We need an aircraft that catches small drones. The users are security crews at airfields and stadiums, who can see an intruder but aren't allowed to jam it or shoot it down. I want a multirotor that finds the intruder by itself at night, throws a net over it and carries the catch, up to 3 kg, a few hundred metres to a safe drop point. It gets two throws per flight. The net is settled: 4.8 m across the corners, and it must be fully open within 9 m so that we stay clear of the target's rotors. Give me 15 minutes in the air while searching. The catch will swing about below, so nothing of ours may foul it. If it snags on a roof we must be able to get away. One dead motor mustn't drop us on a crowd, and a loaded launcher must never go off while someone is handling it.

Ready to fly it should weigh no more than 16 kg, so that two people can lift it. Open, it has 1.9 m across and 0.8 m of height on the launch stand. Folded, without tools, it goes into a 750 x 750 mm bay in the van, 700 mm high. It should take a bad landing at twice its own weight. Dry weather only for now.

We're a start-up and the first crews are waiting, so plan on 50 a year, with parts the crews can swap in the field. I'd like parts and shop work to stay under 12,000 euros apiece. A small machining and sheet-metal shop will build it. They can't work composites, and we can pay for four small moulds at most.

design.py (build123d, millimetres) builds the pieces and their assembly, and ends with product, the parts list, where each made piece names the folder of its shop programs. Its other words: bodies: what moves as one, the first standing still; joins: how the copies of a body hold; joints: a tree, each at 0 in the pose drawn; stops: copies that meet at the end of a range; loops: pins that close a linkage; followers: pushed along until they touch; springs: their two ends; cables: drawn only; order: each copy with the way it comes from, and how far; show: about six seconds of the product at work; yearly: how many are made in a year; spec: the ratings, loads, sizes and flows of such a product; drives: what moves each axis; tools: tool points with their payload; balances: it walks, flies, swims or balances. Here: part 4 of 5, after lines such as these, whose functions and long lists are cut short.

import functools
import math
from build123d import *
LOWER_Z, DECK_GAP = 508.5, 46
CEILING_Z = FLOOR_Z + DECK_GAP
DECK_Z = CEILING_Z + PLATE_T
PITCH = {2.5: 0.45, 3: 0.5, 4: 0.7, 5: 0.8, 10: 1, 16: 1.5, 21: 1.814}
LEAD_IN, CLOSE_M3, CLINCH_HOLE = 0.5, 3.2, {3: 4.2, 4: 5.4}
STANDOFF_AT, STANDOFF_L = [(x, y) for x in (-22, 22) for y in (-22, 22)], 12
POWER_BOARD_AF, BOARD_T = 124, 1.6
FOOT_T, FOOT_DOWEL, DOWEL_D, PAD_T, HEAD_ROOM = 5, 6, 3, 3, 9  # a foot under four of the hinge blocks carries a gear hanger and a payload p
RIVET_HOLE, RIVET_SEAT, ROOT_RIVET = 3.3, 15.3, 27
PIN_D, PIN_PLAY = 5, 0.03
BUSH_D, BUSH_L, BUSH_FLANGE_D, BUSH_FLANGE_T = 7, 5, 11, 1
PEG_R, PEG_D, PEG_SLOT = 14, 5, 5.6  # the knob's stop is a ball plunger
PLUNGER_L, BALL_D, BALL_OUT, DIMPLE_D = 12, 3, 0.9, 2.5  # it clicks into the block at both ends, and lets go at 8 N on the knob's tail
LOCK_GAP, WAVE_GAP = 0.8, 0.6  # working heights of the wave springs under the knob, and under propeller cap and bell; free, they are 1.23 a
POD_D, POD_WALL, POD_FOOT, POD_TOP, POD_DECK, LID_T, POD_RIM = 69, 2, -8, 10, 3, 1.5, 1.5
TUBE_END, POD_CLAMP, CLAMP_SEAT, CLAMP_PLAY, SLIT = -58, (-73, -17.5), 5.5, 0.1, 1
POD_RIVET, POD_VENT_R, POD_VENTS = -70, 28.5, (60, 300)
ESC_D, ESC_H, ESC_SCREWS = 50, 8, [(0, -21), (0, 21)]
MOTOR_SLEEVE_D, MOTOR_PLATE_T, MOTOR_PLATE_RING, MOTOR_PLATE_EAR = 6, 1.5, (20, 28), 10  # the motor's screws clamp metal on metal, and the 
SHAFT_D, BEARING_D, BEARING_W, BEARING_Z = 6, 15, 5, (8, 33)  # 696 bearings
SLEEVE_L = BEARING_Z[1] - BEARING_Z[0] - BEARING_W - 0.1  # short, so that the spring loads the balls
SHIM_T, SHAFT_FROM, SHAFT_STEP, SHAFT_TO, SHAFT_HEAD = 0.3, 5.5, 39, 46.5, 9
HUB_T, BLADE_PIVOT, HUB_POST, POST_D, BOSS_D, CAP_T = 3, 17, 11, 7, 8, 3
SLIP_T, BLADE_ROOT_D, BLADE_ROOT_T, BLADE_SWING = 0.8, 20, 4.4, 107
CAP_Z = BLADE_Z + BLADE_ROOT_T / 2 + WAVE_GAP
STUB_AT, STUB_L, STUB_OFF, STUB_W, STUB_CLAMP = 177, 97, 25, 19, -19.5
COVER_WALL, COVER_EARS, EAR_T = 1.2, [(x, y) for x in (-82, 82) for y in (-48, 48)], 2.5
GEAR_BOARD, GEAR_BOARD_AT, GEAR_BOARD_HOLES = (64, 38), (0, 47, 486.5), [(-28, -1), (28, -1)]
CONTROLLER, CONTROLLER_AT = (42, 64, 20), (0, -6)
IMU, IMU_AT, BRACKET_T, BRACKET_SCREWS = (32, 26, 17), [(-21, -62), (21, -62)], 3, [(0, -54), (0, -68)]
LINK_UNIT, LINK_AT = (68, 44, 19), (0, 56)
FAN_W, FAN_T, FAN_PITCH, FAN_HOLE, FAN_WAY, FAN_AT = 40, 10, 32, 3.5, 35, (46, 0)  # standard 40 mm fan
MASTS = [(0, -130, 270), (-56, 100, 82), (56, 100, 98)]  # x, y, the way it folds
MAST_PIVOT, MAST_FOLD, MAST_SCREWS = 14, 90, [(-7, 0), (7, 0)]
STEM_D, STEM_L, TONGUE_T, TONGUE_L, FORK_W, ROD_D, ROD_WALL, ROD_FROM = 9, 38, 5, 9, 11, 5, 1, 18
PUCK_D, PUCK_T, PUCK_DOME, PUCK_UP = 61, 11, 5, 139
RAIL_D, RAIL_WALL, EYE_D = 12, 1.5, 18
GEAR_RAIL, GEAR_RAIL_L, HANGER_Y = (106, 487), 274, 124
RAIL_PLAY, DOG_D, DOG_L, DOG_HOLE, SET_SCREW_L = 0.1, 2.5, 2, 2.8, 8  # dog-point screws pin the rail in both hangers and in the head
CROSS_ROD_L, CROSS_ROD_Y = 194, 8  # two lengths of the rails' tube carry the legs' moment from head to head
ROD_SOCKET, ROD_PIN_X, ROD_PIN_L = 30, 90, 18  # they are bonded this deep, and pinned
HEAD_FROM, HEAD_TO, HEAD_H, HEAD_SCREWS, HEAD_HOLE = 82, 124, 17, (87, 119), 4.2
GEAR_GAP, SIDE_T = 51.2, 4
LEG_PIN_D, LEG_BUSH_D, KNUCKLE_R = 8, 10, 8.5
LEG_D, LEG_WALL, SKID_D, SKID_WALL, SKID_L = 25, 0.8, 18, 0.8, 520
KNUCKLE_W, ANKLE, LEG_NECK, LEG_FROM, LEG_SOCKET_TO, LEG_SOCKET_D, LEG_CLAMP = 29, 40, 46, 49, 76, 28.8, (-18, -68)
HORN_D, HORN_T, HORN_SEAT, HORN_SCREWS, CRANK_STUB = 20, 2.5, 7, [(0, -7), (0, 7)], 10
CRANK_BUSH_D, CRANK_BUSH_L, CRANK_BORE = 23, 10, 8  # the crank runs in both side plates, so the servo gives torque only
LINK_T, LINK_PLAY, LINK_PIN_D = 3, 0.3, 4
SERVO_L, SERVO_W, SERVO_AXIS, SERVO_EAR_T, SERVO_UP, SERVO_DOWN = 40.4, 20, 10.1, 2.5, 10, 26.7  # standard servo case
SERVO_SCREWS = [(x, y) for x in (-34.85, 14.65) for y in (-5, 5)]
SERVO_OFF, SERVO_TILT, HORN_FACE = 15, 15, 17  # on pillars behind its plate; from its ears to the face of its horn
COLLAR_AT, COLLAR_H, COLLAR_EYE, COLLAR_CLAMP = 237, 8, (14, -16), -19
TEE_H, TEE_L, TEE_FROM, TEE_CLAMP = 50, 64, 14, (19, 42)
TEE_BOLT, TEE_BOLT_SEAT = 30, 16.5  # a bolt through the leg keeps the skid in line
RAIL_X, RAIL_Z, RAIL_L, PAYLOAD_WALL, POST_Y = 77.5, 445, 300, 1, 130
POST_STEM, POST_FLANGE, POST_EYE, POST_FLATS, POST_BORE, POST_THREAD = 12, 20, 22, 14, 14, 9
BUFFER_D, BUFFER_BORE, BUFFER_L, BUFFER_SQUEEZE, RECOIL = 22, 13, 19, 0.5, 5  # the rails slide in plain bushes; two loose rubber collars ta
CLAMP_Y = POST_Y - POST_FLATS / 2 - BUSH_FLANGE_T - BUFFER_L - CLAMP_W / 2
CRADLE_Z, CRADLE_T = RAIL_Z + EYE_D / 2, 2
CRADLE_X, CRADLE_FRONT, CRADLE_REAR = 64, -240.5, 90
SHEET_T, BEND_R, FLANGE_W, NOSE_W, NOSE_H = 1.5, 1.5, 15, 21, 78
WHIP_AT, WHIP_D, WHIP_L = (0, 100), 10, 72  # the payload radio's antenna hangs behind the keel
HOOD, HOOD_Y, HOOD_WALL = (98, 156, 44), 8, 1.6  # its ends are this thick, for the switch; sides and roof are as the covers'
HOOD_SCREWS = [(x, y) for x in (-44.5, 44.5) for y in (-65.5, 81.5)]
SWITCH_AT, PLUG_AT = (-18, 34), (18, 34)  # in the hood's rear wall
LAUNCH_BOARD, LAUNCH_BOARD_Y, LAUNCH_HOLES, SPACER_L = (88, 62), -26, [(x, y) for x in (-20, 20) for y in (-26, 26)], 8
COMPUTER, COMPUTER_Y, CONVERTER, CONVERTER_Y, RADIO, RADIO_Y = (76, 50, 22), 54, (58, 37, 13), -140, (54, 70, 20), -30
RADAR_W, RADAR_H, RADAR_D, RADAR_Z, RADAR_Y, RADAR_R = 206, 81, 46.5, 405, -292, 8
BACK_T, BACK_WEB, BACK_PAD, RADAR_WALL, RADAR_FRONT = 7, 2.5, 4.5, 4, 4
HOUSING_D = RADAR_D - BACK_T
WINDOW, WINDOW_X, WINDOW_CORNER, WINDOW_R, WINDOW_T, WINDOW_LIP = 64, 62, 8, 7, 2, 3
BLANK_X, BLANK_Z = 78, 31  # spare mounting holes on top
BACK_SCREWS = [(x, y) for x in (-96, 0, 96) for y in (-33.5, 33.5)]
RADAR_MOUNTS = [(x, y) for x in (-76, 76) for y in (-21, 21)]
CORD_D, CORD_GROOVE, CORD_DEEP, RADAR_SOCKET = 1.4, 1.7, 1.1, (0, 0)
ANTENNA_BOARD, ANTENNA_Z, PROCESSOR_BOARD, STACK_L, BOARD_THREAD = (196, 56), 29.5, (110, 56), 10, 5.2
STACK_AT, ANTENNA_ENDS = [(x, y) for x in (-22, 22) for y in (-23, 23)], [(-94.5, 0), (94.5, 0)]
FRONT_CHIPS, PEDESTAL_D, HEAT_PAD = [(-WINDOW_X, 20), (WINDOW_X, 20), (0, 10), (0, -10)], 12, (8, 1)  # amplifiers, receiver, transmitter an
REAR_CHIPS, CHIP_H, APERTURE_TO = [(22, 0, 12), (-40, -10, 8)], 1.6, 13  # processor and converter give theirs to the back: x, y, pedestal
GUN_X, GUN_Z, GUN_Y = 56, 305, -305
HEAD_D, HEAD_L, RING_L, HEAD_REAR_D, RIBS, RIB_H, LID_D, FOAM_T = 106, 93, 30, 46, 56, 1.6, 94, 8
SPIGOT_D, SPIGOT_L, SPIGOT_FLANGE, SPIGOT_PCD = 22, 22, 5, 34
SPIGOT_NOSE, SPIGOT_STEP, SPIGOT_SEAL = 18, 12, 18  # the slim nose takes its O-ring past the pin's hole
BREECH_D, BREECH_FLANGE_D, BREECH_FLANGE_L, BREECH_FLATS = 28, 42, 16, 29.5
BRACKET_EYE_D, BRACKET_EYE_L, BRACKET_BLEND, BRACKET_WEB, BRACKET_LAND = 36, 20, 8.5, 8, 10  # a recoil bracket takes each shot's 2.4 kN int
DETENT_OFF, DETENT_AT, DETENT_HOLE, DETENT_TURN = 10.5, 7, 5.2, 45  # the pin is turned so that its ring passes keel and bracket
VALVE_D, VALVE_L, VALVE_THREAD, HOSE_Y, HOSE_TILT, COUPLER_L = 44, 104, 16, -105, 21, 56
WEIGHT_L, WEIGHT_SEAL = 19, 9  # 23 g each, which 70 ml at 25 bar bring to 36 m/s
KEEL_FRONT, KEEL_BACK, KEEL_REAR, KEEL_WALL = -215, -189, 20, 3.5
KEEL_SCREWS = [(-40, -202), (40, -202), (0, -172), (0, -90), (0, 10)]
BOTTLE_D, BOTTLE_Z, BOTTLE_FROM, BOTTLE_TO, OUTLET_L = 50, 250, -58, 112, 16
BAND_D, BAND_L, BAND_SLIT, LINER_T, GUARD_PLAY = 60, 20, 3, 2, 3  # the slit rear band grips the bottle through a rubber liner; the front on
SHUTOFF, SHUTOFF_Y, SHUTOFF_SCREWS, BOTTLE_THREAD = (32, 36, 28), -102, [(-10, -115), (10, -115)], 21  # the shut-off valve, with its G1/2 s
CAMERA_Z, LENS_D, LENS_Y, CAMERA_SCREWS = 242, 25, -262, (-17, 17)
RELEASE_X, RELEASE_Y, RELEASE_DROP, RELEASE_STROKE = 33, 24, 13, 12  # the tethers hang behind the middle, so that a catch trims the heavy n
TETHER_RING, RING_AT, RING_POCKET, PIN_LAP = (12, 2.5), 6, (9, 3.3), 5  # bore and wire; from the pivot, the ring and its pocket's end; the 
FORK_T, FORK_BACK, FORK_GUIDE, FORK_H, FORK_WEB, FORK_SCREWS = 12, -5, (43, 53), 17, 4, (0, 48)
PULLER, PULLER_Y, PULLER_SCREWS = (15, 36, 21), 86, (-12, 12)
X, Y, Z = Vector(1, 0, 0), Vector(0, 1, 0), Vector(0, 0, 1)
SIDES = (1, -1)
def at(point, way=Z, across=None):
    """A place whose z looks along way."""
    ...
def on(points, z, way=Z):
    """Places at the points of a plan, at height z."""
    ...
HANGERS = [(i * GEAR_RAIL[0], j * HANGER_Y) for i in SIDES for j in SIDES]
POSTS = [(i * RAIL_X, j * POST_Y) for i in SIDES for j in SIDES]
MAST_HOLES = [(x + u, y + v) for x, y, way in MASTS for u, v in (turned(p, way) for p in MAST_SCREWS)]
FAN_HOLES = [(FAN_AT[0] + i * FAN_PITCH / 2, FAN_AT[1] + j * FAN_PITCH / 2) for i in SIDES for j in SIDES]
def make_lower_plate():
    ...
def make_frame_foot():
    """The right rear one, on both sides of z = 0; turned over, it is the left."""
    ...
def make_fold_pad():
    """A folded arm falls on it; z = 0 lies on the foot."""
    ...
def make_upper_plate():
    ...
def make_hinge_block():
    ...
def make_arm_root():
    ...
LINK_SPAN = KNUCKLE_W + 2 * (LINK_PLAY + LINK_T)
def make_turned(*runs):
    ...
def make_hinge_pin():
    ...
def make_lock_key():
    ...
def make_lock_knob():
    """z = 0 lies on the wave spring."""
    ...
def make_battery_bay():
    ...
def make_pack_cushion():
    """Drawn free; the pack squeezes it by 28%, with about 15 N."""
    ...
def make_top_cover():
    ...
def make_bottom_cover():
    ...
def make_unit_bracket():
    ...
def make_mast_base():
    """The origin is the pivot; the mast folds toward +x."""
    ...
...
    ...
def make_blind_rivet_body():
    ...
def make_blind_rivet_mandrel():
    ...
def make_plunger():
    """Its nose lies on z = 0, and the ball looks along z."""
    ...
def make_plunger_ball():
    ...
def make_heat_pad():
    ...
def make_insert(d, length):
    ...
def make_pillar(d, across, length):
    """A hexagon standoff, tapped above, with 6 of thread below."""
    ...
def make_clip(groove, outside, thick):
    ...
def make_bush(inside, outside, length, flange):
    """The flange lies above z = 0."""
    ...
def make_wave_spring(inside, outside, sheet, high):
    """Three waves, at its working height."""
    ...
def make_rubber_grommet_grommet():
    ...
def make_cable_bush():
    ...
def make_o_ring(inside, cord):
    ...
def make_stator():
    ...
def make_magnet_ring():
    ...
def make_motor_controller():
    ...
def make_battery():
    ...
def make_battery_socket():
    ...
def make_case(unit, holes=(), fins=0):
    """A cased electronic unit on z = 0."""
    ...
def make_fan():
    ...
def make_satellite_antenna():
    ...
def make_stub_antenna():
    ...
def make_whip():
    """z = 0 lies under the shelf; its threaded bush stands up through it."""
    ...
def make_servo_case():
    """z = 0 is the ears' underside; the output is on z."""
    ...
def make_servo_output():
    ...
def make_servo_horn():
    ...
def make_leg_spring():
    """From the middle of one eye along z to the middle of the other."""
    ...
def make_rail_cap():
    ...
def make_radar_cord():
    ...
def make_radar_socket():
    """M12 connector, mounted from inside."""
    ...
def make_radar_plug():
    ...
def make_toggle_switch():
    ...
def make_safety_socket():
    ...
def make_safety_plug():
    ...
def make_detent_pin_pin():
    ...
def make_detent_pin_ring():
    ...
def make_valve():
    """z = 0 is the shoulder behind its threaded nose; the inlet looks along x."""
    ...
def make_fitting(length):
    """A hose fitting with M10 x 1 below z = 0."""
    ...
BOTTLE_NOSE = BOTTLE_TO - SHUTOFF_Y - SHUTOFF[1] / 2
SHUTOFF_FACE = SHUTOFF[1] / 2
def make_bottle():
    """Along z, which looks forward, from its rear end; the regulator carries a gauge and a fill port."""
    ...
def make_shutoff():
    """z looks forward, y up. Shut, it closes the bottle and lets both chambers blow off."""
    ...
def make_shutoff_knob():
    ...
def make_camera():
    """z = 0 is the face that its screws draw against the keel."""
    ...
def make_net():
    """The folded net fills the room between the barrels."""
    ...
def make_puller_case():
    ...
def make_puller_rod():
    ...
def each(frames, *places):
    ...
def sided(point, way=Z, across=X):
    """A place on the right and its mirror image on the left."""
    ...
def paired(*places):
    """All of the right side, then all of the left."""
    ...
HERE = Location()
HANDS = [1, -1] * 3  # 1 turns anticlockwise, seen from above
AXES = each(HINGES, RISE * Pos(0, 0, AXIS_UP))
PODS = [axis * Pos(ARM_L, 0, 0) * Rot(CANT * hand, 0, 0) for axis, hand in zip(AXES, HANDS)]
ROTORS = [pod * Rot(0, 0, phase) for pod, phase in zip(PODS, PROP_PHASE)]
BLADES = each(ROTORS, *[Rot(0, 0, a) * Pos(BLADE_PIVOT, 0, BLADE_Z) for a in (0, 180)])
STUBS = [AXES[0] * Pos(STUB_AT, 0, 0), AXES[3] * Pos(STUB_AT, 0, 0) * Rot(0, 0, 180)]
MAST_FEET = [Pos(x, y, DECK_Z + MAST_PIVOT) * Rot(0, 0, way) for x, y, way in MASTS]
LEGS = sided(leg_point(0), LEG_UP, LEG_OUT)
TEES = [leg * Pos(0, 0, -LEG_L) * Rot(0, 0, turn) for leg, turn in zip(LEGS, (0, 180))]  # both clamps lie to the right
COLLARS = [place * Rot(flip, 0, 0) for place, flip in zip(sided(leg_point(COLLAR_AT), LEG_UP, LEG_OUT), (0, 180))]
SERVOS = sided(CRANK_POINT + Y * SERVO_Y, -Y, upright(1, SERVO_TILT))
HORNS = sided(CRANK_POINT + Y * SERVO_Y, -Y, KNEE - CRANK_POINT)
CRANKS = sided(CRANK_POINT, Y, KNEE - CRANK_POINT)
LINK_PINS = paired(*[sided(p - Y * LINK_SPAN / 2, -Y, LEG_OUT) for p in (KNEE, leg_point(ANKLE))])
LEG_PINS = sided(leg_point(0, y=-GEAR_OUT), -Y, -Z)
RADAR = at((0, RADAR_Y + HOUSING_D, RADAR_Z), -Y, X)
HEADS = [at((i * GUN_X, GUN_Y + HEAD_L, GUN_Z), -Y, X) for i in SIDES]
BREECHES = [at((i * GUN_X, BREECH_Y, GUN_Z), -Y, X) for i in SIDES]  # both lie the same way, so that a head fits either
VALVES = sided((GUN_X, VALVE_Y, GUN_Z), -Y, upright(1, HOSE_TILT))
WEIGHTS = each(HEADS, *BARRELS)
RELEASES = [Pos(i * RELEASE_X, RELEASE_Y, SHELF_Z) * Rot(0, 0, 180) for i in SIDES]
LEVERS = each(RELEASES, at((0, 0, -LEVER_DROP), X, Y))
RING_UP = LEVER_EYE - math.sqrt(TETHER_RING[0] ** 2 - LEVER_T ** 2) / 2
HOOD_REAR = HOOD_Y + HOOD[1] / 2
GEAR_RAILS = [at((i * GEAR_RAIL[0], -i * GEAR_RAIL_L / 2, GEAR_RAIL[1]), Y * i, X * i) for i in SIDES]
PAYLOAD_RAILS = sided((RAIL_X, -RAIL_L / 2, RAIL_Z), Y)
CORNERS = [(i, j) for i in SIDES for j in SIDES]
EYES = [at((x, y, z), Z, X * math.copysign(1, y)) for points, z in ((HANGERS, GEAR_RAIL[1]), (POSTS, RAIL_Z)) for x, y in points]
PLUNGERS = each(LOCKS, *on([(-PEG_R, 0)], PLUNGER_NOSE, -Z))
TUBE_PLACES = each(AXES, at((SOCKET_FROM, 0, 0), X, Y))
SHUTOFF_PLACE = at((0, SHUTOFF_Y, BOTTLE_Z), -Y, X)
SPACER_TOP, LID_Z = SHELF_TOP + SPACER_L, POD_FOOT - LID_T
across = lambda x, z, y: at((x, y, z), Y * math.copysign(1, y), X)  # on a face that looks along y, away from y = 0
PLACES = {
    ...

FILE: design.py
    "Lock plunger": PLUNGERS, "Lock ball": PLUNGERS,
    "Arm tube": TUBE_PLACES[::2], "Mirrored arm tube": TUBE_PLACES[1::2], **dict.fromkeys(("Root rivet", "Root mandrel"), each(AXES, across(ROOT_RIVET, 0, RIVET_SEAT))),
    "Black pod": PODS[:4], "Red pod": PODS[4:], "Black pod lid": each(PODS[:4], (0, 0, LID_Z)), "Red pod lid": each(PODS[4:], (0, 0, LID_Z)),
    **dict.fromkeys(("Pod rivet", "Pod mandrel"), each(PODS, *[across(POD_RIVET, 0, j * RIVET_SEAT) for j in SIDES])),
    "Pod screw": each(PODS, across(*POD_CLAMP, CLAMP_SEAT)), "Pod nut": each(PODS, across(*POD_CLAMP, -CLAMP_SEAT)),
    "Lid screw": each(PODS, *on(LID_SCREWS, LID_Z, -Z)),
    "Motor controller": each(PODS, (0, 0, POD_FOOT)), "Controller screw": each(PODS, *on(ESC_SCREWS, LID_Z, -Z)),
    "Motor sleeve": each(PODS, *on(MOTOR_SCREWS, POD_TOP - POD_DECK)), "Motor plate": each(PODS, (0, 0, POD_TOP - POD_DECK - MOTOR_PLATE_T)),
    "Motor base": PODS, "Motor screw": each(PODS, *on(MOTOR_SCREWS, POD_TOP - POD_DECK - MOTOR_PLATE_T, -Z)), "Stator": PODS,
    "Bearing outer ring": each(PODS, *[(0, 0, z) for z in BEARING_Z]), "Bearing inner ring": each(ROTORS, *[(0, 0, z) for z in BEARING_Z]),
    "Motor bell": ROTORS, "Magnet ring": ROTORS, "Motor shaft": ROTORS, "Shaft shim": each(ROTORS, (0, 0, BEARING_Z[0] - SHIM_T)), "Shaft clip": each(ROTORS, (0, 0, CLIP_Z)),
    "Bearing spring": each(ROTORS, (0, 0, BASE_END)), "Bearing spacer": each(ROTORS, (0, 0, BEARING_Z[0] + BEARING_W)),
    "Propeller hub": ROTORS, "Propeller cap": each(ROTORS, (0, 0, CAP_Z)),
    "Hub screw": each(ROTORS, *on(HUB_POSTS, CAP_Z + CAP_T)), "Blade screw": each(ROTORS, *on(BLADE_PIVOTS, CAP_Z + CAP_T)),
    "Slip washer": each(BLADES, (0, 0, -BLADE_ROOT_T / 2 - SLIP_T)), "Blade washer": each(BLADES, (0, 0, BLADE_ROOT_T / 2)),
    "Anticlockwise blade": [b for k, b in enumerate(BLADES) if HANDS[k // 2] > 0], "Clockwise blade": [b for k, b in enumerate(BLADES) if HANDS[k // 2] < 0],
    "Stub holder": STUBS, "Stub antenna": STUBS, "Stub screw": each(STUBS, across(0, STUB_CLAMP, CLAMP_SEAT)), "Stub nut": each(STUBS, across(0, STUB_CLAMP, -CLAMP_SEAT)),
    "Top cover": [Pos(0, 0, DECK_Z)], "Cover nut": on(COVER_EARS, CEILING_Z, -Z), "Top cover screw": on(COVER_EARS, DECK_Z + EAR_T),
    "Bottom cover": [Pos(0, 0, LOWER_Z)], "Bottom cover screw": on(STANDOFF_AT, LOWER_Z - 2, -Z),
    "Retract board": [Pos(*GEAR_BOARD_AT)], "Retract board screw": each([Pos(*GEAR_BOARD_AT)], *on(GEAR_BOARD_HOLES, BOARD_T)),
    "Flight controller": on([CONTROLLER_AT], DECK_Z), "Unit bracket": [Pos(0, 0, DECK_Z)], "Inertial unit": on(IMU_AT, DECK_Z + BRACKET_T), "Radio link": on([LINK_AT], DECK_Z), "Fan": on([FAN_AT], DECK_Z),
    "Fan nut": on(FAN_HOLES, CEILING_Z, -Z), "Fan screw": on(FAN_HOLES, DECK_Z + FAN_T), "Deck screw": on(MAST_HOLES + BRACKET_SCREWS, CEILING_Z, -Z),
    "Mast base": MAST_FEET, "Mast stem": MAST_FEET, "Mast rod": each(MAST_FEET, (0, 0, ROD_FROM)), "Satellite antenna": [at((x, y, DECK_Z + MAST_PIVOT + PUCK_UP), Z, -Y) for x, y, way in MASTS],
    **{name: [foot * across(0, 0, j * end * FORK_W / 2) for foot, j in zip(MAST_FEET, (1, -1, 1))] for name, end in (("Mast screw", -1), ("Mast nut", 1))},
    "Gear hanger": EYES[:4], "Payload post": EYES[4:], "Hanger screw": on(HANGERS + POSTS, LOWER_Z), "Rail set screw": each(GEAR_RAILS, *DOG_HOLES),
    **{name: [at((x, y - math.copysign(inward, y), RAIL_Z), Y * -math.copysign(1, y), X) for x, y in POSTS]
       for name, inward in (("Rail bush", POST_FLATS / 2), ("Rail buffer", POST_FLATS / 2 + BUSH_FLANGE_T - BUFFER_SQUEEZE / 2))},
    "Gear rail": GEAR_RAILS, "Payload rail": PAYLOAD_RAILS, "Cross rod": [at((-CROSS_ROD_L / 2, j * CROSS_ROD_Y, GEAR_RAIL[1]), X, Y) for j in SIDES],
    "Rod pin": on([(i * ROD_PIN_X, j * CROSS_ROD_Y) for i, j in CORNERS], GEAR_RAIL[1] - ROD_PIN_L / 2),
    "Rail cap": each(GEAR_RAILS, Rot(180, 0, 0), (0, 0, GEAR_RAIL_L)) + each(PAYLOAD_RAILS, Rot(180, 0, 0), (0, 0, RAIL_L)),
    "Retract head": sided((0, 0, GEAR_RAIL[1])),
    "Bearing plate": [at((0, SIDE_T / 2 - GEAR_OUT, 0), -Y * i, X * i) for i in SIDES], "Servo plate": [at((0, GEAR_OUT - SIDE_T / 2, 0), -Y * i, X * i) for i in SIDES],
    "Side plate screw": paired(*[sided((x, j * GEAR_OUT, GEAR_RAIL[1]), Y * j) for j in SIDES for x in HEAD_SCREWS]),
    "Leg servo": SERVOS, "Servo output": HORNS, "Servo horn": HORNS, "Servo screw": each(SERVOS, *on(SERVO_SCREWS, 0, -Z)), "Horn screw": each(HORNS, *on(HORN_SCREWS, HORN_FACE - HORN_T, -Z)),
    "Leg crank": CRANKS, "Crank dowel": sided(CRANK_POINT - Y * (GEAR_OUT - 0.1), Y), "Crank bush": sided(CRANK_POINT - Y * GEAR_IN, Y),
    "Stop post": sided(STOP_POINT - Y * GEAR_IN, Y), "Stop screw": paired(*[sided(STOP_POINT + Y * j * GEAR_OUT, Y * j) for j in SIDES]),
    "Journal bush": sided(CRANK_POINT + Y * GEAR_OUT, -Y), "Servo pillar": each(SERVOS, *on(SERVO_SCREWS, SERVO_EAR_T + SERVO_OFF, -Z)),
    "Leg link": paired(*[sided(KNEE + Y * j * (LINK_SPAN - LINK_T) / 2, Y * j, leg_point(ANKLE) - KNEE) for j in SIDES]),
    "Link pin": LINK_PINS, "Link clip": each(LINK_PINS, (0, 0, -LINK_SPAN - 0.7)),
    "Leg socket": LEGS, "Leg bush": each(LEGS, *[across(0, 0, j * KNUCKLE_W / 2) for j in SIDES]), "Leg spacer": each(LEGS, *[across(0, 0, j * (KNUCKLE_W / 2 + BUSH_FLANGE_T + 0.05)) for j in SIDES]),
    "Leg pin": LEG_PINS, "Leg clip": each(LEG_PINS, (0, 0, -2 * GEAR_OUT - 0.8)), "Socket screw": each(LEGS, across(*LEG_CLAMP, 6)),
    "Leg tube": each(TEES, (0, 0, TEE_FROM)), "Spring collar": COLLARS, "Collar screw": each(COLLARS, across(COLLAR_CLAMP, 0, -CLAMP_SEAT)), "Collar nut": each(COLLARS, across(COLLAR_CLAMP, 0, CLAMP_SEAT)),
    "Leg spring": sided(SPRING_FROM, SPRING_TO - SPRING_FROM, Y.cross(SPRING_TO - SPRING_FROM)),
    "Skid tee": TEES, "Tee screw": each(TEES, across(*TEE_CLAMP, CLAMP_SEAT)), "Tee nut": each(TEES, across(*TEE_CLAMP, -CLAMP_SEAT)),
    "Tee bolt": each(TEES, across(0, TEE_BOLT, -TEE_BOLT_SEAT)), "Tee bolt nut": each(TEES, across(0, TEE_BOLT, TEE_BOLT_SEAT)),
    "Skid": each(TEES, at((0, -SKID_L / 2, 0), Y, X)), "Skid damper": each(TEES, *[across(0, 0, j * TEE_L / 2) for j in SIDES]), "Skid cap": each(TEES, *[across(0, 0, j * SKID_L / 2) for j in SIDES]),
    "Cradle plate": [Pos(0, 0, CRADLE_Z)], "Rail clamp": [at((i * RAIL_X, j * CLAMP_Y, RAIL_Z), -Y * i, X * i) for i in SIDES for j in SIDES],
    "Clamp screw": on(CLAMP_HOLES, CRADLE_Z - EYE_D, -Z), "Clamp nut": on(CLAMP_HOLES, CRADLE_Z + CRADLE_T),
    "Cradle cheek": [Pos(CRADLE_X, 0, RADAR_Z), Pos(-CRADLE_X, 0, RADAR_Z) * Rot(0, 180, 0)], "Cheek screw": on(FLANGE_HOLES, CRADLE_Z + CRADLE_T), "Cheek nut": on(FLANGE_HOLES, CRADLE_Z - SHEET_T, -Z),
    "Cradle shelf": [Pos(0, 0, SHELF_Z)], "Shelf screw": on(SHELF_SCREWS, SHELF_Z - SHEET_T, -Z),
    "Recoil bracket": on([(i * GUN_X, 0) for i in SIDES], GUN_Z), "Bracket dowel": on(BRACKET_DOWELS, SHELF_Z - SHEET_T - BRACKET_DOWEL_DEEP),
    "Bracket bolt": on(BRACKET_HOLES, SHELF_Z - SHEET_T - BRACKET_LAND, -Z), "Bracket nut": on(BRACKET_HOLES, SHELF_TOP),
    "Payload radio": [Pos(0, RADIO_Y, CRADLE_Z + CRADLE_T)], "Radio screw": on(RADIO_HOLES, CRADLE_Z, -Z), "Payload antenna": on([WHIP_AT], SHELF_Z), "Antenna nut": on([WHIP_AT], SHELF_TOP),
    "Mission computer": [Pos(0, COMPUTER_Y, SHELF_TOP)], "Converter": [Pos(0, CONVERTER_Y, SHELF_TOP)], "Unit screw": on(COMPUTER_HOLES + CONVERTER_HOLES, SHELF_Z, -Z),
    "Launch board": [Pos(0, LAUNCH_BOARD_Y, SPACER_TOP)], "Launch pillar": on(SPACER_HOLES, SHELF_TOP), "Launch board screw": on(SPACER_HOLES, SPACER_TOP + BOARD_T),
    "Computer hood": [Pos(0, 0, SHELF_TOP)], "Hood screw": on(HOOD_SCREWS, SHELF_Z, -Z), "Arming switch": [across(SWITCH_AT[0], SHELF_TOP + SWITCH_AT[1], HOOD_REAR)],
    "Switch nut": [across(SWITCH_AT[0], SHELF_TOP + SWITCH_AT[1], HOOD_REAR)], "Safety nut": [at((PLUG_AT[0], HOOD_REAR - HOOD_WALL, SHELF_TOP + PLUG_AT[1]), -Y, X)],
    "Safety socket": [across(PLUG_AT[0], SHELF_TOP + PLUG_AT[1], HOOD_REAR)], "Safety plug": [across(PLUG_AT[0], SHELF_TOP + PLUG_AT[1], HOOD_REAR)],
    "Radar housing": [RADAR], "Radar back": [RADAR], "Radar window": each([RADAR], *[(i * WINDOW_X, 0, HOUSING_D - WINDOW_T) for i in SIDES]), "Radar cord": each([RADAR], (0, 0, CORD_DEEP / 2)),
    "Back seal": each([RADAR], *on(BACK_SCREWS, -BACK_WEB, -Z)), "Radar back screw": each([RADAR], *on(BACK_SCREWS, -BACK_WEB - 0.5, -Z)), "Radar mount screw": each([RADAR], *on(RADAR_MOUNTS, -BACK_T - SHEET_T, -Z)),
    **{name: each([RADAR], *[across(i * BLANK_X, BLANK_Z, RADAR_H / 2 + up) for i in SIDES]) for name, up in (("Blanking seal", 0), ("Blanking screw", 0.8))},
    "Antenna board": each([RADAR], *on([(0, 0)], ANTENNA_Z, -Z)), "Processor board": each([RADAR], *on([(0, 0)], STACK_Z, -Z)), "Radar pillar": each([RADAR], *on(STACK_AT, ANTENNA_Z - BOARD_T, -Z)),
    "Radar board screw": each([RADAR], *on(ANTENNA_ENDS, ANTENNA_Z - BOARD_T, -Z), *on(STACK_AT, STACK_Z - BOARD_T, -Z)),
    "Heat pad": each([RADAR], *on(FRONT_CHIPS, FRONT_PEDESTAL, -Z), *on([chip[:2] for chip in REAR_CHIPS], REAR_PEDESTAL)),
    "Radar socket": [RADAR], "Radar socket nut": each([RADAR], *on([RADAR_SOCKET], -BACK_WEB, -Z)), "Radar plug": [RADAR],
    "Keel": [HERE], "Keel insert": on(KEEL_SCREWS, SHELF_Z) + on(SHUTOFF_SCREWS, SHUTOFF_TOP, -Z), "Keel screw": on(KEEL_SCREWS, SHELF_TOP),
    "Camera": [at((0, KEEL_FRONT + KEEL_WALL, CAMERA_Z), -Y, X)], "Camera screw": [across(x, CAMERA_Z, KEEL_FRONT) for x in CAMERA_SCREWS],
    "Bottle liner": [at((0, KEEL_REAR - BAND_L, BOTTLE_Z), Y, X)], "Air bottle": [at((0, BOTTLE_TO, BOTTLE_Z), -Y, X)], "Bottle screw": [at((CLAMP_SEAT, *BOTTLE_CLAMP), X, Y)], "Bottle nut": [at((-CLAMP_SEAT, *BOTTLE_CLAMP), -X, Y)],
    "Shut-off valve": [SHUTOFF_PLACE], "Shut-off knob": [SHUTOFF_PLACE], "Shut-off screw": on(SHUTOFF_SCREWS, SHUTOFF_TOP - SHUTOFF[2], -Z),
    "Outlet fitting": sided((SHUTOFF[0] / 2, HOSE_Y, BOTTLE_Z), X, Y), "Hose coupler": each(VALVES, at((VALVE_D / 2 - 1.5, 0, VALVE_Y - HOSE_Y), X, Y)),
    "Breech": BREECHES, "Launch valve": VALVES, **{name: each(BREECHES, at((DETENT_OFF, -BREECH_FLATS / 2, -DETENT_AT), -Y, X) * Rot(0, 0, DETENT_TURN)) for name in ("Detent pin", "Detent ring")},
    "Net head": HEADS, "Head insert": each(HEADS, *on(SPIGOT_SCREWS, 0, -Z)), "Flange seal": each(HEADS, (0, 0, 0.8)),
    "Head spigot": BREECHES, "Spigot seal": each(BREECHES, (0, 0, -SPIGOT_SEAL)), "Spigot screw": each(HEADS, *on(SPIGOT_SCREWS[1:], 3.2 - SPIGOT_FLANGE, -Z)),
    "Clocking screw": each(HEADS, *on(SPIGOT_SCREWS[:1], -SPIGOT_FLANGE, -Z)),
    "Net weight": WEIGHTS, "Weight seal": each(WEIGHTS, (0, 0, WEIGHT_SEAL)), "Weight pad": each(WEIGHTS, *on([(0, 0)], WEIGHT_L, -Z)),
    "Net": HEADS, "Head cover": each(HEADS, (0, 0, HEAD_L - FOAM_T)),
    "Release fork": RELEASES, "Release servo": RELEASES, "Release screw": on(FORK_HOLES + PULLER_HOLES, SHELF_TOP),
    "Release pin": each(RELEASES, at((0, PIN_TIP, -RELEASE_DROP), Y, X)), "Release rod": each(RELEASES, at((0, PIN_END, -RELEASE_DROP), Y, X)),
    "Release lever": LEVERS, "Lever pin": each(LEVERS, (0, 0, -FORK_T / 2)), "Tether ring": each(LEVERS, at((RING_AT, RING_UP, 0), X, Y)),
}

# Screws in metal threads are set with thread locker, and the valves' noses with thread sealant; neither is listed as a join
SCREWS = {
    "ISO7380 M3x8": ("Lower block screw", "Upper block screw", "Blade screw", "Bottom cover screw", "Unit screw", "Release screw"),
    "ISO7380 M3x6": ("Power board screw", "Launch board screw", "Horn screw", "Top cover screw", "Radio screw"),
    "ISO7380 M3x5": ("Shelf screw",),
    "ISO7380 M3x10": ("Stop screw", "Cheek screw"),
    "ISO7380 M3x12": ("Foot screw",),
    "ISO7380 M3x14": ("Fan screw",),
    "ISO7380 M3x16": ("Hub screw",),
    "ISO4762 M3x6": ("Servo screw", "Spigot screw"),
    "ISO4762 M3x8": ("Knob screw", "Radar back screw"),
    "ISO4762 M3x10": ("Motor screw", "Clocking screw"),
    "ISO4762 M3x12": ("Socket screw",),
    "ISO4762 M3x16": ("Pod screw", "Stub screw", "Mast screw", "Collar screw", "Tee screw", "Bottle screw"),
    "ISO7380 M2.5x6": ("Controller screw", "Radar board screw"),
    "ISO7380 M2.5x8": ("Camera screw",),
    "ISO7380 M4x6": ("Blanking screw",),
    "ISO7380 M4x8": ("Radar mount screw",),
    "ISO7380 M4x10": ("Keel screw", "Side plate screw"),
    "ISO7380 M4x12": ("Hanger screw",),
    "ISO7380 M4x25": ("Clamp screw",),
    "ISO4762 M4x20": ("Bracket bolt",),
    "ISO4762 M4x35": ("Shut-off screw",),
    "ISO4762 M4x40": ("Tee bolt",),
    "TAPPING 2.9x9.5": ("Bay screw", "Deck screw", "Hood screw"),
    "TAPPING 2.2x6.5": ("Lid screw", "Retract board screw"),
}
STANDARD = {name: size for size, names in SCREWS.items() for name in names}


def copies(name, piece=None):
    piece = piece or make_screw(STANDARD[name])
    return [place * piece for place in PLACES[name]]


if __name__ == "__main__":
    pod, lid, bush = make_pod(), make_pod_lid(), make_bush(PIN_D, BUSH_D, BUSH_L, BUSH_FLANGE_D)
    lock_nut, knurled_nut, rivet, mandrel = make_nut(3, 5.5, 2.4, 1.6), make_knurled_nut(), make_blind_rivet_body(), make_blind_rivet_mandrel()
    assembly = Compound(children=[
        *copies("Lower plate", make_lower_plate()),  # Lower plate
        *copies("Upper plate", make_upper_plate()),  # Upper plate
        *copies("Grommet", make_rubber_grommet_grommet()),  # Grommet
        *copies("Board standoff", make_ring(3, 4.2, STANDOFF_L)),  # Board standoff
        *copies("Power board", make_power_board()),  # Power board
        *copies("Power board screw"),  # Power board screw
        *copies("Battery bay", make_battery_bay()),  # Battery bay
        *copies("Battery socket", make_battery_socket()),  # Battery socket
        *copies("Battery", make_battery()),  # Battery
        *copies("Pack cushion", make_pack_cushion()),  # Pack cushion
        *copies("Bay screw"),  # Bay screw
        *copies("Hinge block", make_hinge_block()),  # Hinge block
        *copies("Lower block screw"),  # Lower block screw
        *copies("Frame foot", make_frame_foot()),  # Frame foot
        *copies("Foot screw"),  # Foot screw

        *copies("Foot dowel", make_dowel(DOWEL_D, 8, 0.3)),  # Foot dowel
        *copies("Fold pad", make_fold_pad()),  # Fold pad
        *copies("Upper block screw"),  # Upper block screw
        *copies("Arm root", make_arm_root()),  # Arm root
        *copies("Root bush", bush),  # Root bush
        *copies("Cable bush", make_cable_bush()),  # Cable bush
        *copies("Hinge pin", make_hinge_pin()),  # Hinge pin
        *copies("Hinge clip", make_clip(4, 9, 0.7)),  # Hinge clip
        *copies("Lock key", make_lock_key()),  # Lock key
        *copies("Lock washer", make_wave_spring(10.2, 16, 0.2, LOCK_GAP)),  # Lock washer
        *copies("Lock knob", make_lock_knob()),  # Lock knob
        *copies("Knob screw"),  # Knob screw
        *copies("Lock plunger", make_plunger()),  # Lock plunger
        *copies("Lock ball", make_plunger_ball()),  # Lock ball
        *copies("Arm tube", make_arm_tube()),  # Arm tube
        *copies("Mirrored arm tube", make_mirrored_arm_tube()),  # Mirrored arm tube
        *copies("Root rivet", rivet),  # Root rivet
        *copies("Root mandrel", mandrel),  # Root mandrel
        *copies("Pod rivet", rivet),  # Pod rivet
        *copies("Pod mandrel", mandrel),  # Pod mandrel
        *copies("Black pod", pod),  # Black pod
        *copies("Red pod", pod),  # Red pod
        *copies("Black pod lid", lid),  # Black pod lid
        *copies("Red pod lid", lid),  # Red pod lid
        *copies("Pod screw"),  # Pod screw
        *copies("Pod nut", lock_nut),  # Pod nut
        *copies("Lid screw"),  # Lid screw
        *copies("Motor controller", make_motor_controller()),  # Motor controller
        *copies("Controller screw"),  # Controller screw
        *copies("Motor base", make_motor_base()),  # Motor base
        *copies("Motor sleeve", make_ring(CLOSE_M3, MOTOR_SLEEVE_D, POD_DECK)),  # Motor sleeve
        *copies("Motor plate", make_motor_plate()),  # Motor plate
        *copies("Motor screw"),  # Motor screw
        *copies("Stator", make_stator()),  # Stator
        *copies("Bearing outer ring", make_ring(9.4, BEARING_D, BEARING_W)),  # Bearing outer ring
        *copies("Bearing inner ring", make_ring(SHAFT_D, 8.9, BEARING_W)),  # Bearing inner ring
        *copies("Motor bell", make_motor_bell()),  # Motor bell
        *copies("Magnet ring", make_magnet_ring()),  # Magnet ring
        *copies("Motor shaft", make_motor_shaft()),  # Motor shaft
        *copies("Shaft shim", make_ring(6.05, 8.5, SHIM_T)),  # Shaft shim
        *copies("Shaft clip", make_clip(5, 11, 0.7)),  # Shaft clip
        *copies("Bearing spring", make_wave_spring(6.2, 8.8, 0.15, WAVE_GAP)),  # Bearing spring
        *copies("Bearing spacer", make_ring(SHAFT_D + 0.1, 8, SLEEVE_L)),  # Bearing spacer
        *copies("Propeller hub", make_propeller_hub()),  # Propeller hub
        *copies("Propeller cap", make_propeller_cap()),  # Propeller cap
        *copies("Hub screw"),  # Hub screw
        *copies("Blade screw"),  # Blade screw
        *copies("Slip washer", make_ring(8.4, 16, SLIP_T)),  # Slip washer
        *copies("Blade washer", make_wave_spring(8.2, 14, 0.15, WAVE_GAP)),  # Blade washer
        *copies("Anticlockwise blade", make_anticlockwise_blade()),  # Anticlockwise blade
        *copies("Clockwise blade", make_clockwise_blade()),  # Clockwise blade
        *copies("Stub holder", make_stub_holder()),  # Stub holder
        *copies("Stub antenna", make_stub_antenna()),  # Stub antenna
        *copies("Stub screw"),  # Stub screw
        *copies("Stub nut", lock_nut),  # Stub nut
        *copies("Top cover", make_top_cover()),  # Top cover
        *copies("Cover nut", make_clinch_nut(3, 6.3, 1.5)),  # Cover nut
        *copies("Top cover screw"),  # Top cover screw
        *copies("Bottom cover", make_bottom_cover()),  # Bottom cover
        *copies("Bottom cover screw"),  # Bottom cover screw
        *copies("Retract board", make_retract_board()),  # Retract board
        *copies("Retract board screw"),  # Retract board screw
        *copies("Flight controller", make_case("Flight controller")),  # Flight controller
        *copies("Unit bracket", make_unit_bracket()),  # Unit bracket
        *copies("Inertial unit", make_case("Inertial unit")),  # Inertial unit
        *copies("Radio link", make_case("Radio link", fins=7)),  # Radio link
        *copies("Fan", make_fan()),  # Fan
        *copies("Fan nut", make_clinch_nut(3, 6.3, 1.5)),  # Fan nut
        *copies("Fan screw"),  # Fan screw
        *copies("Deck screw"),  # Deck screw
        *copies("Mast base", make_mast_base()),  # Mast base
        *copies("Mast stem", make_mast_stem()),  # Mast stem
        *copies("Mast rod", make_mast_rod()),  # Mast rod
        *copies("Satellite antenna", make_satellite_antenna()),  # Satellite antenna
        *copies("Mast screw"),  # Mast screw
        *copies("Mast nut", knurled_nut),  # Mast nut
        *copies("Gear hanger", make_gear_hanger()),  # Gear hanger
        *copies("Payload post", make_payload_post()),  # Payload post
        *copies("Hanger screw"),  # Hanger screw
        *copies("Rail set screw", make_set_screw()),  # Rail set screw
        *copies("Rail bush", make_bush(RAIL_D, POST_BORE, POST_FLATS + BUSH_FLANGE_T, 20)),  # Rail bush
        *copies("Rail buffer", make_rail_buffer()),  # Rail buffer
        *copies("Gear rail", make_gear_rail()),  # Gear rail
        *copies("Payload rail", make_payload_rail()),  # Payload rail
        *copies("Cross rod", make_cross_rod()),  # Cross rod
        *copies("Rod pin", make_dowel(DOWEL_D, ROD_PIN_L, 0.3)),  # Rod pin
        *copies("Rail cap", make_rail_cap()),  # Rail cap
        *copies("Retract head", make_retract_head()),  # Retract head
        *copies("Bearing plate", make_bearing_plate()),  # Bearing plate
        *copies("Servo plate", make_servo_plate()),  # Servo plate
        *copies("Side plate screw"),  # Side plate screw
        *copies("Leg servo", make_servo_case()),  # Leg servo
        *copies("Servo output", make_servo_output()),  # Servo output
        *copies("Servo horn", make_servo_horn()),  # Servo horn
        *copies("Servo screw"),  # Servo screw
        *copies("Horn screw"),  # Horn screw
        *copies("Leg crank", make_leg_crank()),  # Leg crank
        *copies("Crank dowel", make_dowel(PIN_D, 16, 0.5)),  # Crank dowel
        *copies("Crank bush", bush),  # Crank bush
        *copies("Journal bush", make_ring(HORN_D + 0.04, CRANK_BUSH_D, CRANK_BUSH_L)),  # Journal bush
        *copies("Servo pillar", make_pillar(3, 5.5, SERVO_OFF)),  # Servo pillar
        *copies("Stop post", make_stop_post()),  # Stop post
        *copies("Stop screw"),  # Stop screw
        *copies("Leg link", make_leg_link()),  # Leg link
        *copies("Link pin", make_link_pin()),  # Link pin
        *copies("Link clip", make_clip(3.2, 7, 0.6)),  # Link clip
        *copies("Leg socket", make_leg_socket()),  # Leg socket
        *copies("Leg bush", make_bush(LEG_PIN_D, LEG_BUSH_D, 7.5, 15)),  # Leg bush
        *copies("Leg spacer", make_ring(8.3, 14, 10)),  # Leg spacer
        *copies("Leg pin", make_leg_pin()),  # Leg pin
        *copies("Leg clip", make_clip(6, 12, 0.7)),  # Leg clip
        *copies("Socket screw"),  # Socket screw
        *copies("Leg tube", make_leg_tube()),  # Leg tube
        *copies("Spring collar", make_spring_collar()),  # Spring collar
        *copies("Collar screw"),  # Collar screw
        *copies("Collar nut", lock_nut),  # Collar nut
        *copies("Leg spring", make_leg_spring()),  # Leg spring
        *copies("Skid tee", make_skid_tee()),  # Skid tee
        *copies("Tee screw"),  # Tee screw
        *copies("Tee nut", knurled_nut),  # Tee nut
        *copies("Tee bolt"),  # Tee bolt
        *copies("Tee bolt nut", make_nut(4, 7, 3.2, 1.8)),  # Tee bolt nut
        *copies("Skid", make_skid()),  # Skid
        *copies("Skid damper", make_skid_damper()),  # Skid damper
        *copies("Skid cap", make_skid_cap()),  # Skid cap
        *copies("Cradle plate", make_cradle_plate()),  # Cradle plate
        *copies("Rail clamp", make_rail_clamp()),  # Rail clamp
        *copies("Clamp screw"),  # Clamp screw
        *copies("Clamp nut", make_clinch_nut(4, 7.9, 2)),  # Clamp nut
        *copies("Cradle cheek", make_cradle_cheek()),  # Cradle cheek
        *copies("Cheek screw"),  # Cheek screw
        *copies("Cheek nut", lock_nut),  # Cheek nut
        *copies("Cradle shelf", make_cradle_shelf()),  # Cradle shelf
        *copies("Shelf screw"),  # Shelf screw
        *copies("Recoil bracket", make_recoil_bracket()),  # Recoil bracket
        *copies("Bracket dowel", make_dowel(DOWEL_D, BRACKET_DOWEL_L, 0.3)),  # Bracket dowel
        *copies("Bracket bolt"),  # Bracket bolt
        *copies("Bracket nut", make_nut(4, 7, 3.2, 1.8)),  # Bracket nut
        *copies("Payload radio", make_case("Payload radio", feet(RADIO, 0), 11)),  # Payload radio
        *copies("Radio screw"),  # Radio screw
        *copies("Payload antenna", make_whip()),  # Payload antenna
        *copies("Antenna nut", make_nut(8, 10, 2)),  # Antenna nut
        *copies("Mission computer", make_case("Mission computer", feet(COMPUTER, 0), 9)),  # Mission computer
        *copies("Converter", make_case("Converter", feet(CONVERTER, 0))),  # Converter
        *copies("Unit screw"),  # Unit screw
        *copies("Launch board", make_launch_board()),  # Launch board
        *copies("Launch pillar", make_pillar(3, 5.5, SPACER_L)),  # Launch pillar
        *copies("Launch board screw"),  # Launch board screw
        *copies("Computer hood", make_computer_hood()),  # Computer hood
        *copies("Hood screw"),  # Hood screw
        *copies("Arming switch", make_toggle_switch()),  # Arming switch
        *copies("Switch nut", make_nut(6, 8, 2)),  # Switch nut
        *copies("Safety socket", make_safety_socket()),  # Safety socket
        *copies("Safety nut", make_nut(8, 10, 2)),  # Safety nut
        *copies("Safety plug", make_safety_plug()),  # Safety plug
        *copies("Radar housing", make_radar_housing()),  # Radar housing
        *copies("Radar back", make_radar_back()),  # Radar back
        *copies("Radar window", make_radar_window()),  # Radar window
        *copies("Radar cord", make_radar_cord()),  # Radar cord
        *copies("Back seal", make_ring(3.2, 7, 0.5)),  # Back seal
        *copies("Blanking seal", make_ring(4.3, 9, 0.8)),  # Blanking seal
        *copies("Radar back screw"),  # Radar back screw
        *copies("Radar mount screw"),  # Radar mount screw
        *copies("Blanking screw"),  # Blanking screw
        *copies("Antenna board", make_antenna_board()),  # Antenna board
        *copies("Processor board", make_processor_board()),  # Processor board
        *copies("Radar pillar", make_pillar(2.5, 5, STACK_L)),  # Radar pillar
        *copies("Radar board screw"),  # Radar board screw
        *copies("Heat pad", make_heat_pad()),  # Heat pad
        *copies("Radar socket", make_radar_socket()),  # Radar socket
        *copies("Radar socket nut", make_nut(12, 15, 3)),  # Radar socket nut
        *copies("Radar plug", make_radar_plug()),  # Radar plug
        *copies("Keel", make_keel()),  # Keel
        *copies("Keel insert", make_insert(4, 8)),  # Keel insert
        *copies("Keel screw"),  # Keel screw
        *copies("Camera", make_camera()),  # Camera
        *copies("Camera screw"),  # Camera screw
        *copies("Bottle liner", make_bottle_liner()),  # Bottle liner
        *copies("Air bottle", make_bottle()),  # Air bottle
        *copies("Bottle screw"),  # Bottle screw
        *copies("Bottle nut", lock_nut),  # Bottle nut
        *copies("Shut-off valve", make_shutoff()),  # Shut-off valve
        *copies("Shut-off knob", make_shutoff_knob()),  # Shut-off knob
        *copies("Shut-off screw"),  # Shut-off screw
        *copies("Outlet fitting", make_fitting(OUTLET_L)),  # Outlet fitting
        *copies("Hose coupler", make_fitting(COUPLER_L)),  # Hose coupler
        *copies("Breech", make_breech()),  # Breech
        *copies("Launch valve", make_valve()),  # Launch valve
        *copies("Detent pin", make_detent_pin_pin()),  # Detent pin
        *copies("Detent ring", make_detent_pin_ring()),  # Detent ring
        *copies("Net head", make_net_head()),  # Net head
        *copies("Head insert", make_insert(3, 5)),  # Head insert
        *copies("Flange seal", make_o_ring(14, 2)),  # Flange seal
        *copies("Head spigot", make_head_spigot()),  # Head spigot
        *copies("Spigot seal", make_o_ring(14, 2)),  # Spigot seal
        *copies("Spigot screw"),  # Spigot screw
        *copies("Clocking screw"),  # Clocking screw
        *copies("Net weight", make_net_weight()),  # Net weight
        *copies("Weight seal", make_o_ring(12, 2)),  # Weight seal
        *copies("Weight pad", make_turned([(5.05, -4), (6, 0)])),  # Weight pad
        *copies("Net", make_net()),  # Net
        *copies("Head cover", make_head_cover()),  # Head cover
        *copies("Release fork", make_release_fork()),  # Release fork
        *copies("Release servo", make_puller_case()),  # Release servo
        *copies("Release screw"),  # Release screw
        *copies("Release pin", make_release_pin()),  # Release pin
        *copies("Release rod", make_puller_rod()),  # Release rod
        *copies("Release lever", make_release_lever()),  # Release lever
        *copies("Lever pin", make_dowel(DOWEL_D, FORK_T, 0.3)),  # Lever pin
        *copies("Tether ring", make_o_ring(*TETHER_RING)),  # Tether ring
    ])


# ================================================================ The product
def all_of(*names):
    return [f"{name}-{k + 1}" for name in names for k in range(len(PLACES[name]))]


def of(k, sets, *names):
    """The copies that belong to the k-th of so many like sets."""
    return [copy for name in names for n in [len(PLACES[name]) // sets] for copy in all_of(name)[k * n:(k + 1) * n]]


def place_of(copy):
    name, _, number = copy.rpartition("-")
    return PLACES[name][int(number) - 1]


def xyz(vector):
    return [round(v, 4) for v in vector]


def point(place, *where):
    return (place * Pos(*where)).position


def heading(place, way=Z):
    return point(place, *way) - place.position


def made(name, material, finish, folder=None):
    return {name: {"folder": folder or name.lower().replace(" ", "_"), "material": material, "finish": finish}}


def thread(d, start, end, male=False, pitch=None):
    return {"male": male, "d": d, "pitch": pitch or PITCH[d], "from": list(start), "to": list(end)}


def tapped_feet(points, depth=6, d=3):
    return [thread(d, (x, y, 0), (x, y, depth)) for x, y in points]


def unit(name, material, finish, grams, *threads):
    return {"bought": name, "material": material, "finish": finish, "grams": grams, **({"threads": list(threads)} if threads else {})}


NYLON, ALLOY, STRONG_ALLOY, STAINLESS = "PA12", "aluminium 6061-T6", "aluminium 7075-T6", "stainless steel 303"
HARD_STAINLESS = "stainless steel 420"  # hardened and ground
BLACK, RED, ANODISED, PALE = "#1b1c20 plastic", "#a3162a plastic", "#1d1e22 anodised", "#e6edf2 plastic"
MOTOR = "frameless outrunner motor 6015, 150 KV, 44 V, 0.9 N m"
SERVO = "retract servo with steel gears and disc horn, 270 deg, 7.4 V, 3.2 N m"
PULLER_NAME = "linear servo actuator 12 mm stroke, 7.4 V, 40 N"
PLUNGER_NAME = "ball plunger M5 x 12, slot, steel, 6 to 12 N"
RIVET_NAME = "aluminium blind rivet 3.2 x 6 with dome head, set in a stack of 3.15 mm"
SHUTOFF_NAME = "bottle adapter G1/2 with quarter-turn shut-off and vent valve, two outlets, 60 bar"
PIECES = {
    **{k: v for n in ("Lower plate", "Upper plate", "Cradle plate", "Frame foot", "Arm tube", "Mirrored arm tube", "Mast rod") for k, v in made(n, ALLOY, ANODISED).items()},
    **{k: v for n in ("Gear rail", "Cross rod", "Payload rail", "Leg tube", "Skid") for k, v in made(n, STRONG_ALLOY, ANODISED).items()},
    **{k: v for n in ("Hinge block", "Arm root", "Motor base", "Motor bell", "Propeller hub", "Propeller cap", "Mast stem", "Gear hanger", "Payload post", "Retract head", "Bearing plate", "Servo plate",
                      "Leg crank", "Leg link", "Leg socket", "Rail clamp", "Breech", "Head spigot", "Release fork", "Motor plate", "Recoil bracket") for k, v in made(n, ALLOY, ANODISED).items()},
    **{k: v for n in ("Lock key", "Stop post", "Net weight", "Release pin") for k, v in made(n, STAINLESS, "stainless steel").items()},
    **made("Release lever", "stainless steel 304", "stainless steel"),
    **{k: v for n in ("Hinge pin", "Motor shaft", "Leg pin", "Link pin") for k, v in made(n, HARD_STAINLESS, "stainless steel").items()},
    **{k: v for n in ("Battery bay", "Bottom cover", "Unit bracket", "Mast base", "Stub holder", "Spring collar", "Skid tee", "Computer hood") for k, v in made(n, NYLON, BLACK).items()},
    **{k: v for n in ("Power board", "Retract board", "Launch board", "Antenna board", "Processor board") for k, v in made(n, "FR4", "green plastic").items()},
    **made("Black pod", NYLON, BLACK, "pod"), **made("Red pod", NYLON, RED, "pod"), **made("Black pod lid", ALLOY, ANODISED, "pod_lid"), **made("Red pod lid", ALLOY, "#a3162a anodised", "pod_lid"),
    **made("Lock knob", NYLON, "#c4162c plastic"), **made("Top cover", NYLON, "#bcd3e6 plastic"), **made("Keel", NYLON, "#85888d plastic"), **made("Net head", NYLON, PALE),
    **made("Anticlockwise blade", "PA6-GF30", BLACK), **made("Clockwise blade", "PA6-GF30", BLACK),
    **{k: v for n in ("Skid cap", "Rail buffer", "Fold pad", "Bottle liner") for k, v in made(n, "rubber EPDM", "black rubber").items()}, **made("Skid damper", "silicone", "black rubber"),
    **made("Head cover", "foam", "#0e0f12 plastic"), **made("Pack cushion", "foam", "black rubber"),
    **made("Cradle cheek", "aluminium 5052-H32", ANODISED), **made("Cradle shelf", "aluminium 5052-H32", "aluminium"),
    **made("Radar housing", ALLOY, "#e9eff4 paint"), **made("Radar back", ALLOY, "#e9eff4 paint"), **made("Radar window", "ABS", "#b4cddd plastic"),
    **{name: {"bought": size, "finish": "stainless steel" if name in ("Blanking screw", "Upper block screw", "Bay screw") else "blackened steel"} for name, size in STANDARD.items()},
    **{name: {"bought": "ISO10511 M3"} for name in ("Pod nut", "Stub nut", "Collar nut", "Cheek nut", "Bottle nut")},
    **{name: {"bought": "DIN466 M3", "finish": "blackened steel"} for name in ("Mast nut", "Tee nut")},
    "Lock washer": {**unit("wave spring washer 10 x 16 x 0.2, for 10 mm shaft, 30 N", "stainless spring steel", "stainless steel", 0.19), "flexible": True},
    "Blade washer": {**unit("wave spring washer 8 x 14 x 0.15, for 8 mm shaft, 25 N", "stainless spring steel", "stainless steel", 0.12), "flexible": True},
    "Bearing spring": {**unit("wave spring washer 6.2 x 8.8 x 0.15, for 6 mm shaft, 15 N", "stainless spring steel", "stainless steel", 0.04), "flexible": True},
    **{name: unit(RIVET_NAME, "aluminium AlMg3.5", "aluminium", 0.16) for name in ("Root rivet", "Pod rivet")},
    **{name: unit(RIVET_NAME, "mild steel", "zinc steel", 0.18) for name in ("Root mandrel", "Pod mandrel")},
    "Bearing spacer": unit("bearing spacer sleeve 6.1 x 8 x 19.9, aluminium", "aluminium", "aluminium", 1.13),
    "Lock plunger": unit(PLUNGER_NAME, "mild steel", "blackened steel", 1.4, thread(PEG_D, (0, 0, -PLUNGER_L), (0, 0, 0), True, -PITCH[PEG_D])), "Lock ball": unit(PLUNGER_NAME, "hardened steel", "hardened steel", 0.11),
    **{name: {"bought": "ISO10511 M4"} for name in ("Tee bolt nut", "Bracket nut")}, "Clamp nut": {"bought": "CLINCH M4"}, "Fan nut": {"bought": "CLINCH M3"},
    **{name: {"bought": f"ISO2338 3x{length}"} for name, length in (("Foot dowel", 8), ("Rod pin", ROD_PIN_L), ("Bracket dowel", BRACKET_DOWEL_L), ("Lever pin", FORK_T))},
    "Rail set screw": unit("dog-point set screw ISO 4028 M4 x 8", "steel", "blackened steel", 0.5, thread(4, (0, 0, SET_SCREW_L - DOG_L), (0, 0, 0), True)),
    "Motor sleeve": unit("aluminium round spacer M3 x 3, plain, outside 6", "aluminium", "aluminium", 0.16),
    "Rail bush": unit("flanged plain bush 12 x 14 x 15, flange 20, plastic", "acetal", "grey plastic", 1.12),
    "Heat pad": unit("self-adhesive thermal gap pad 8 x 8 x 1, 6 W/mK", "silicone", "grey rubber", 0.2),
    "Grommet": {**unit("rubber grommet for a 20 mm hole, 20 x 15, 1.5 mm panel", "rubber", "black rubber", 1.9), "flexible": True},
    "Cable bush": unit("flanged cable bush 10 x 12 x 20, nylon", "nylon", BLACK, 0.9),
    **{name: {"bought": "BEARING 696"} for name in ("Bearing outer ring", "Bearing inner ring")},
    **{name: unit("flanged plain bush 5 x 7 x 5, flange 11, plastic", "acetal", "grey plastic", 0.2) for name in ("Root bush", "Crank bush")},
    "Leg bush": unit("flanged plain bush 8 x 10 x 7.5, flange 15, plastic", "acetal", "grey plastic", 0.4), "Journal bush": unit("wrapped composite bush 20 x 23 x 10", "steel", "steel", 7.5),
    "Servo pillar": unit("male-female hexagon standoff M3 x 15 + 6, 5.5 across flats, aluminium", "aluminium", "aluminium", 1.1, thread(3, (0, 0, 0), (0, 0, -6), True), thread(3, (0, 0, SERVO_OFF), (0, 0, SERVO_OFF - 6))),
    "Hinge clip": {"bought": "DIN6799 4"}, "Leg clip": {"bought": "DIN6799 6"}, "Link clip": {"bought": "DIN6799 3.2"}, "Shaft clip": {"bought": "DIN6799 5"},
    "Board standoff": {"bought": f"STANDOFF M3x{STANDOFF_L}"}, "Cover nut": {"bought": "CLINCH M3"}, "Keel insert": {"bought": "INSERT M4x8"}, "Head insert": {"bought": "INSERT M3x5"},
    "Back seal": {"bought": "NYLON M3"}, "Blanking seal": {"bought": "NYLON M4"},
    "Crank dowel": {"bought": "ISO2338 5x16"}, "Flange seal": {"bought": "ORING 14x2"}, "Spigot seal": {"bought": "ORING 14x2"}, "Weight seal": {"bought": "ORING 12x2"}, "Weight pad": {"bought": "FOOT 12x4"},
    "Shaft shim": unit("shim ring 6 x 8.5 x 0.3", "steel", "steel", 0.06), "Slip washer": unit("PTFE washer M8, 8.4 x 16 x 0.8", "PTFE", "black plastic", 0.3),
    "Leg spacer": unit("aluminium round spacer M8 x 10, plain, outside 14", "aluminium", ANODISED, 2.7), "Rail cap": unit("vinyl end cap for 12 tube", "rubber", "black rubber", 0.5),
    "Launch pillar": unit("hexagon standoff M3 x 8, male and female", "brass", "brass", 1.7, thread(3, (0, 0, 0), (0, 0, -6), True), thread(3, (0, 0, SPACER_L), (0, 0, SPACER_L - 6))),
    "Radar pillar": unit("hexagon standoff M2.5 x 10, male and female", "brass", "brass", 1.6, thread(2.5, (0, 0, 0), (0, 0, -6), True), thread(2.5, (0, 0, STACK_L), (0, 0, STACK_L - 6))),
    "Stator": unit(MOTOR, "electrical steel and copper", "copper", 155), "Magnet ring": unit(MOTOR, "neodymium magnets on steel", "steel", 48),
    "Motor controller": unit("brushless motor controller 12S, 25 A, 40 A peak, sinusoidal", "aluminium", ANODISED, 36, *tapped_feet(ESC_SCREWS, 5.5, 2.5)),
    "Battery": unit("smart lithium polymer battery 22.2 V 4.5 Ah with protection board, fuse, thermistor, switch, isolated run line and CAN port", "ABS", "#212226 plastic", 595),
    "Battery socket": unit("battery blade socket 60 A with 4 signal pins", "nylon and brass", BLACK, 7),
    "Flight controller": unit("flight controller with inertial unit and 12S power module, 5 W", "aluminium", ANODISED, 66), "Inertial unit": unit("inertial measuring unit 5 V 1 W", "aluminium", ANODISED, 40),
    "Radio link": unit("radio link air unit 2.4 GHz, 12 V 7 W", "aluminium", ANODISED, 70), "Fan": unit("axial fan 40 x 40 x 10, 12 V 1 W, 11 m3/h", "PBT", BLACK, 14),
    "Satellite antenna": unit("satellite antenna with compass, 5 V", "ABS", BLACK, 36), "Stub antenna": unit("dipole antenna 2.4 GHz, flat", "ABS", BLACK, 4),
    "Leg servo": unit(SERVO, "pa6, glass-filled", BLACK, 63.8), "Servo output": unit(SERVO, "brass", "brass", 1.2), "Servo horn": unit(SERVO, "aluminium", ANODISED, 2.5),
    "Leg spring": unit("extension spring 0.7 x 6.5 with long wire ends, 200 free, 0.27 N/mm, 15 N as fitted", "stainless spring steel", "stainless steel", 3),
    "Payload radio": unit("Ethernet radio module 24 V 6 W", "aluminium", ANODISED, 75, *tapped_feet(feet(RADIO, 0))),
    "Payload antenna": unit("whip antenna 5 GHz with lead, bush M8 x 0.75", "ABS", BLACK, 10, thread(8, (0, 0, 0), (0, 0, 7), True, 0.75)),
    "Mission computer": unit("embedded computer module 24 V 10 W with heat sink", "aluminium", ANODISED, 110, *tapped_feet(feet(COMPUTER, 0))),
    "Converter": unit("DC-DC converter 36-60 V to 24 V 100 W, quarter brick", "aluminium", "aluminium", 60, *tapped_feet(feet(CONVERTER, 0))),
    "Arming switch": unit("miniature toggle switch 28 V 5 A, bush M6 x 0.75", "nylon and brass", "nickel", 4, thread(6, (0, 0, -HOOD_WALL), (0, 0, 5), True, 0.75)),
    "Safety socket": unit("panel socket for a shorting plug, 24 V 5 A, bush M8 x 0.75", "nylon and brass", BLACK, 2, thread(8, (0, 0, 0), (0, 0, -8), True, 0.75)),
    "Safety plug": unit("shorting plug with grip, 24 V 5 A", "nylon and brass", RED, 3),
    "Switch nut": unit("brass panel nut, thread M6 x 0.75", "brass", "nickel", 0.5, thread(6, (0, 0, 0), (0, 0, 2), pitch=0.75)),
    **{name: unit("brass panel nut, thread M8 x 0.75", "brass", "nickel", 0.6, thread(8, (0, 0, 0), (0, 0, 2), pitch=0.75)) for name in ("Safety nut", "Antenna nut")},
    "Radar cord": unit("O-ring cord 1.4, conductive silicone, joined", "silicone", "grey rubber", 2),
    "Radar socket": unit("sealed panel socket M12, 8 poles, power and Ethernet", "brass", "nickel", 12, thread(12, (0, 0, 0), (0, 0, -14), True, 1)),
    "Radar socket nut": unit("panel nut M12 x 1", "brass", "nickel", 2, thread(12, (0, 0, 0), (0, 0, 3), pitch=1)),
    "Radar plug": unit("cable plug M12, 8 poles, keyed", "nylon", BLACK, 10, thread(12, (0, 0, -7.5), (0, 0, -14), pitch=1)),
    "Camera": unit("4K camera with lens, USB, 2 W", "aluminium", ANODISED, 55, *tapped_feet([(x, 0) for x in CAMERA_SCREWS], -6, 2.5)),
    "Air bottle": unit("carbon-wrapped air bottle 0.2 l, 200 bar, with 25 bar regulator, gauge, fill port and relief valve", "aluminium", ANODISED, 290,
                       thread(BOTTLE_THREAD, (0, 0, BOTTLE_NOSE), (0, 0, BOTTLE_NOSE + 11), True)),
    "Shut-off valve": unit(SHUTOFF_NAME, "aluminium", ANODISED, 62, thread(BOTTLE_THREAD, (0, 0, -SHUTOFF_FACE), (0, 0, 12 - SHUTOFF_FACE)),
                           *[thread(10, (i * SHUTOFF[0] / 2, 0, SHUTOFF_Y - HOSE_Y), (i * (SHUTOFF[0] / 2 - 8), 0, SHUTOFF_Y - HOSE_Y)) for i in SIDES]),
    "Shut-off knob": unit(SHUTOFF_NAME, "aluminium", ANODISED, 8),
    "Launch valve": unit("solenoid dump valve 24 V 8 W with 70 ml chamber and swivel inlet, 40 bar", "aluminium", ANODISED, 170, thread(VALVE_THREAD, (0, 0, 0), (0, 0, 10), True),
                         thread(10, (VALVE_D / 2 - 1.5, 0, VALVE_Y - HOSE_Y), (VALVE_D / 2 - 10, 0, VALVE_Y - HOSE_Y))),
    "Outlet fitting": unit("hose fitting M10 x 1 with sealing ring, for 10 hose, 40 bar", "aluminium", "aluminium", 5, thread(10, (0, 0, 0), (0, 0, -7), True)),
    "Hose coupler": unit("quick hose coupler M10 x 1 with sealing ring, for 10 hose, 40 bar", "aluminium", "aluminium", 13, thread(10, (0, 0, 0), (0, 0, -7), True)),
    **{name: unit("detent pin 5 x 30 with ring, stainless, 12 kN double shear", "stainless steel 304", "stainless steel", grams) for name, grams in (("Detent pin", 7), ("Detent ring", 0.89))},
    # The rotors have 185 N to spare, and 55 N m in pitch; the link parts at 110 N, which is 28 N m when the pull is straight ahead
    "Net": unit("capture net 4.8 m of polyethylene cord, folded; its tether has a 70 N, 3 m tear-tape shock absorber and a 110 N breakaway link", "fabric", "white fabric", 70),
    "Release servo": unit(PULLER_NAME, "nylon", BLACK, 15, *tapped_feet([(0, PULLER_Y + y) for y in PULLER_SCREWS], -6.5)),
    "Release rod": unit(PULLER_NAME, "aluminium", "aluminium", 3, thread(3, (0, 0, 0), (0, 0, -5), True)),
    "Tether ring": unit("welded ring 12 x 2.5", "stainless steel", "stainless steel", 2),
}

ARMS, PAIR, MAST_SET = range(6), range(2), range(3)
POD_OF, LID_OF = all_of("Black pod", "Red pod"), all_of("Black pod lid", "Red pod lid")
TUBE_OF = [copy for pair in zip(all_of("Arm tube"), all_of("Mirrored arm tube")) for copy in pair]
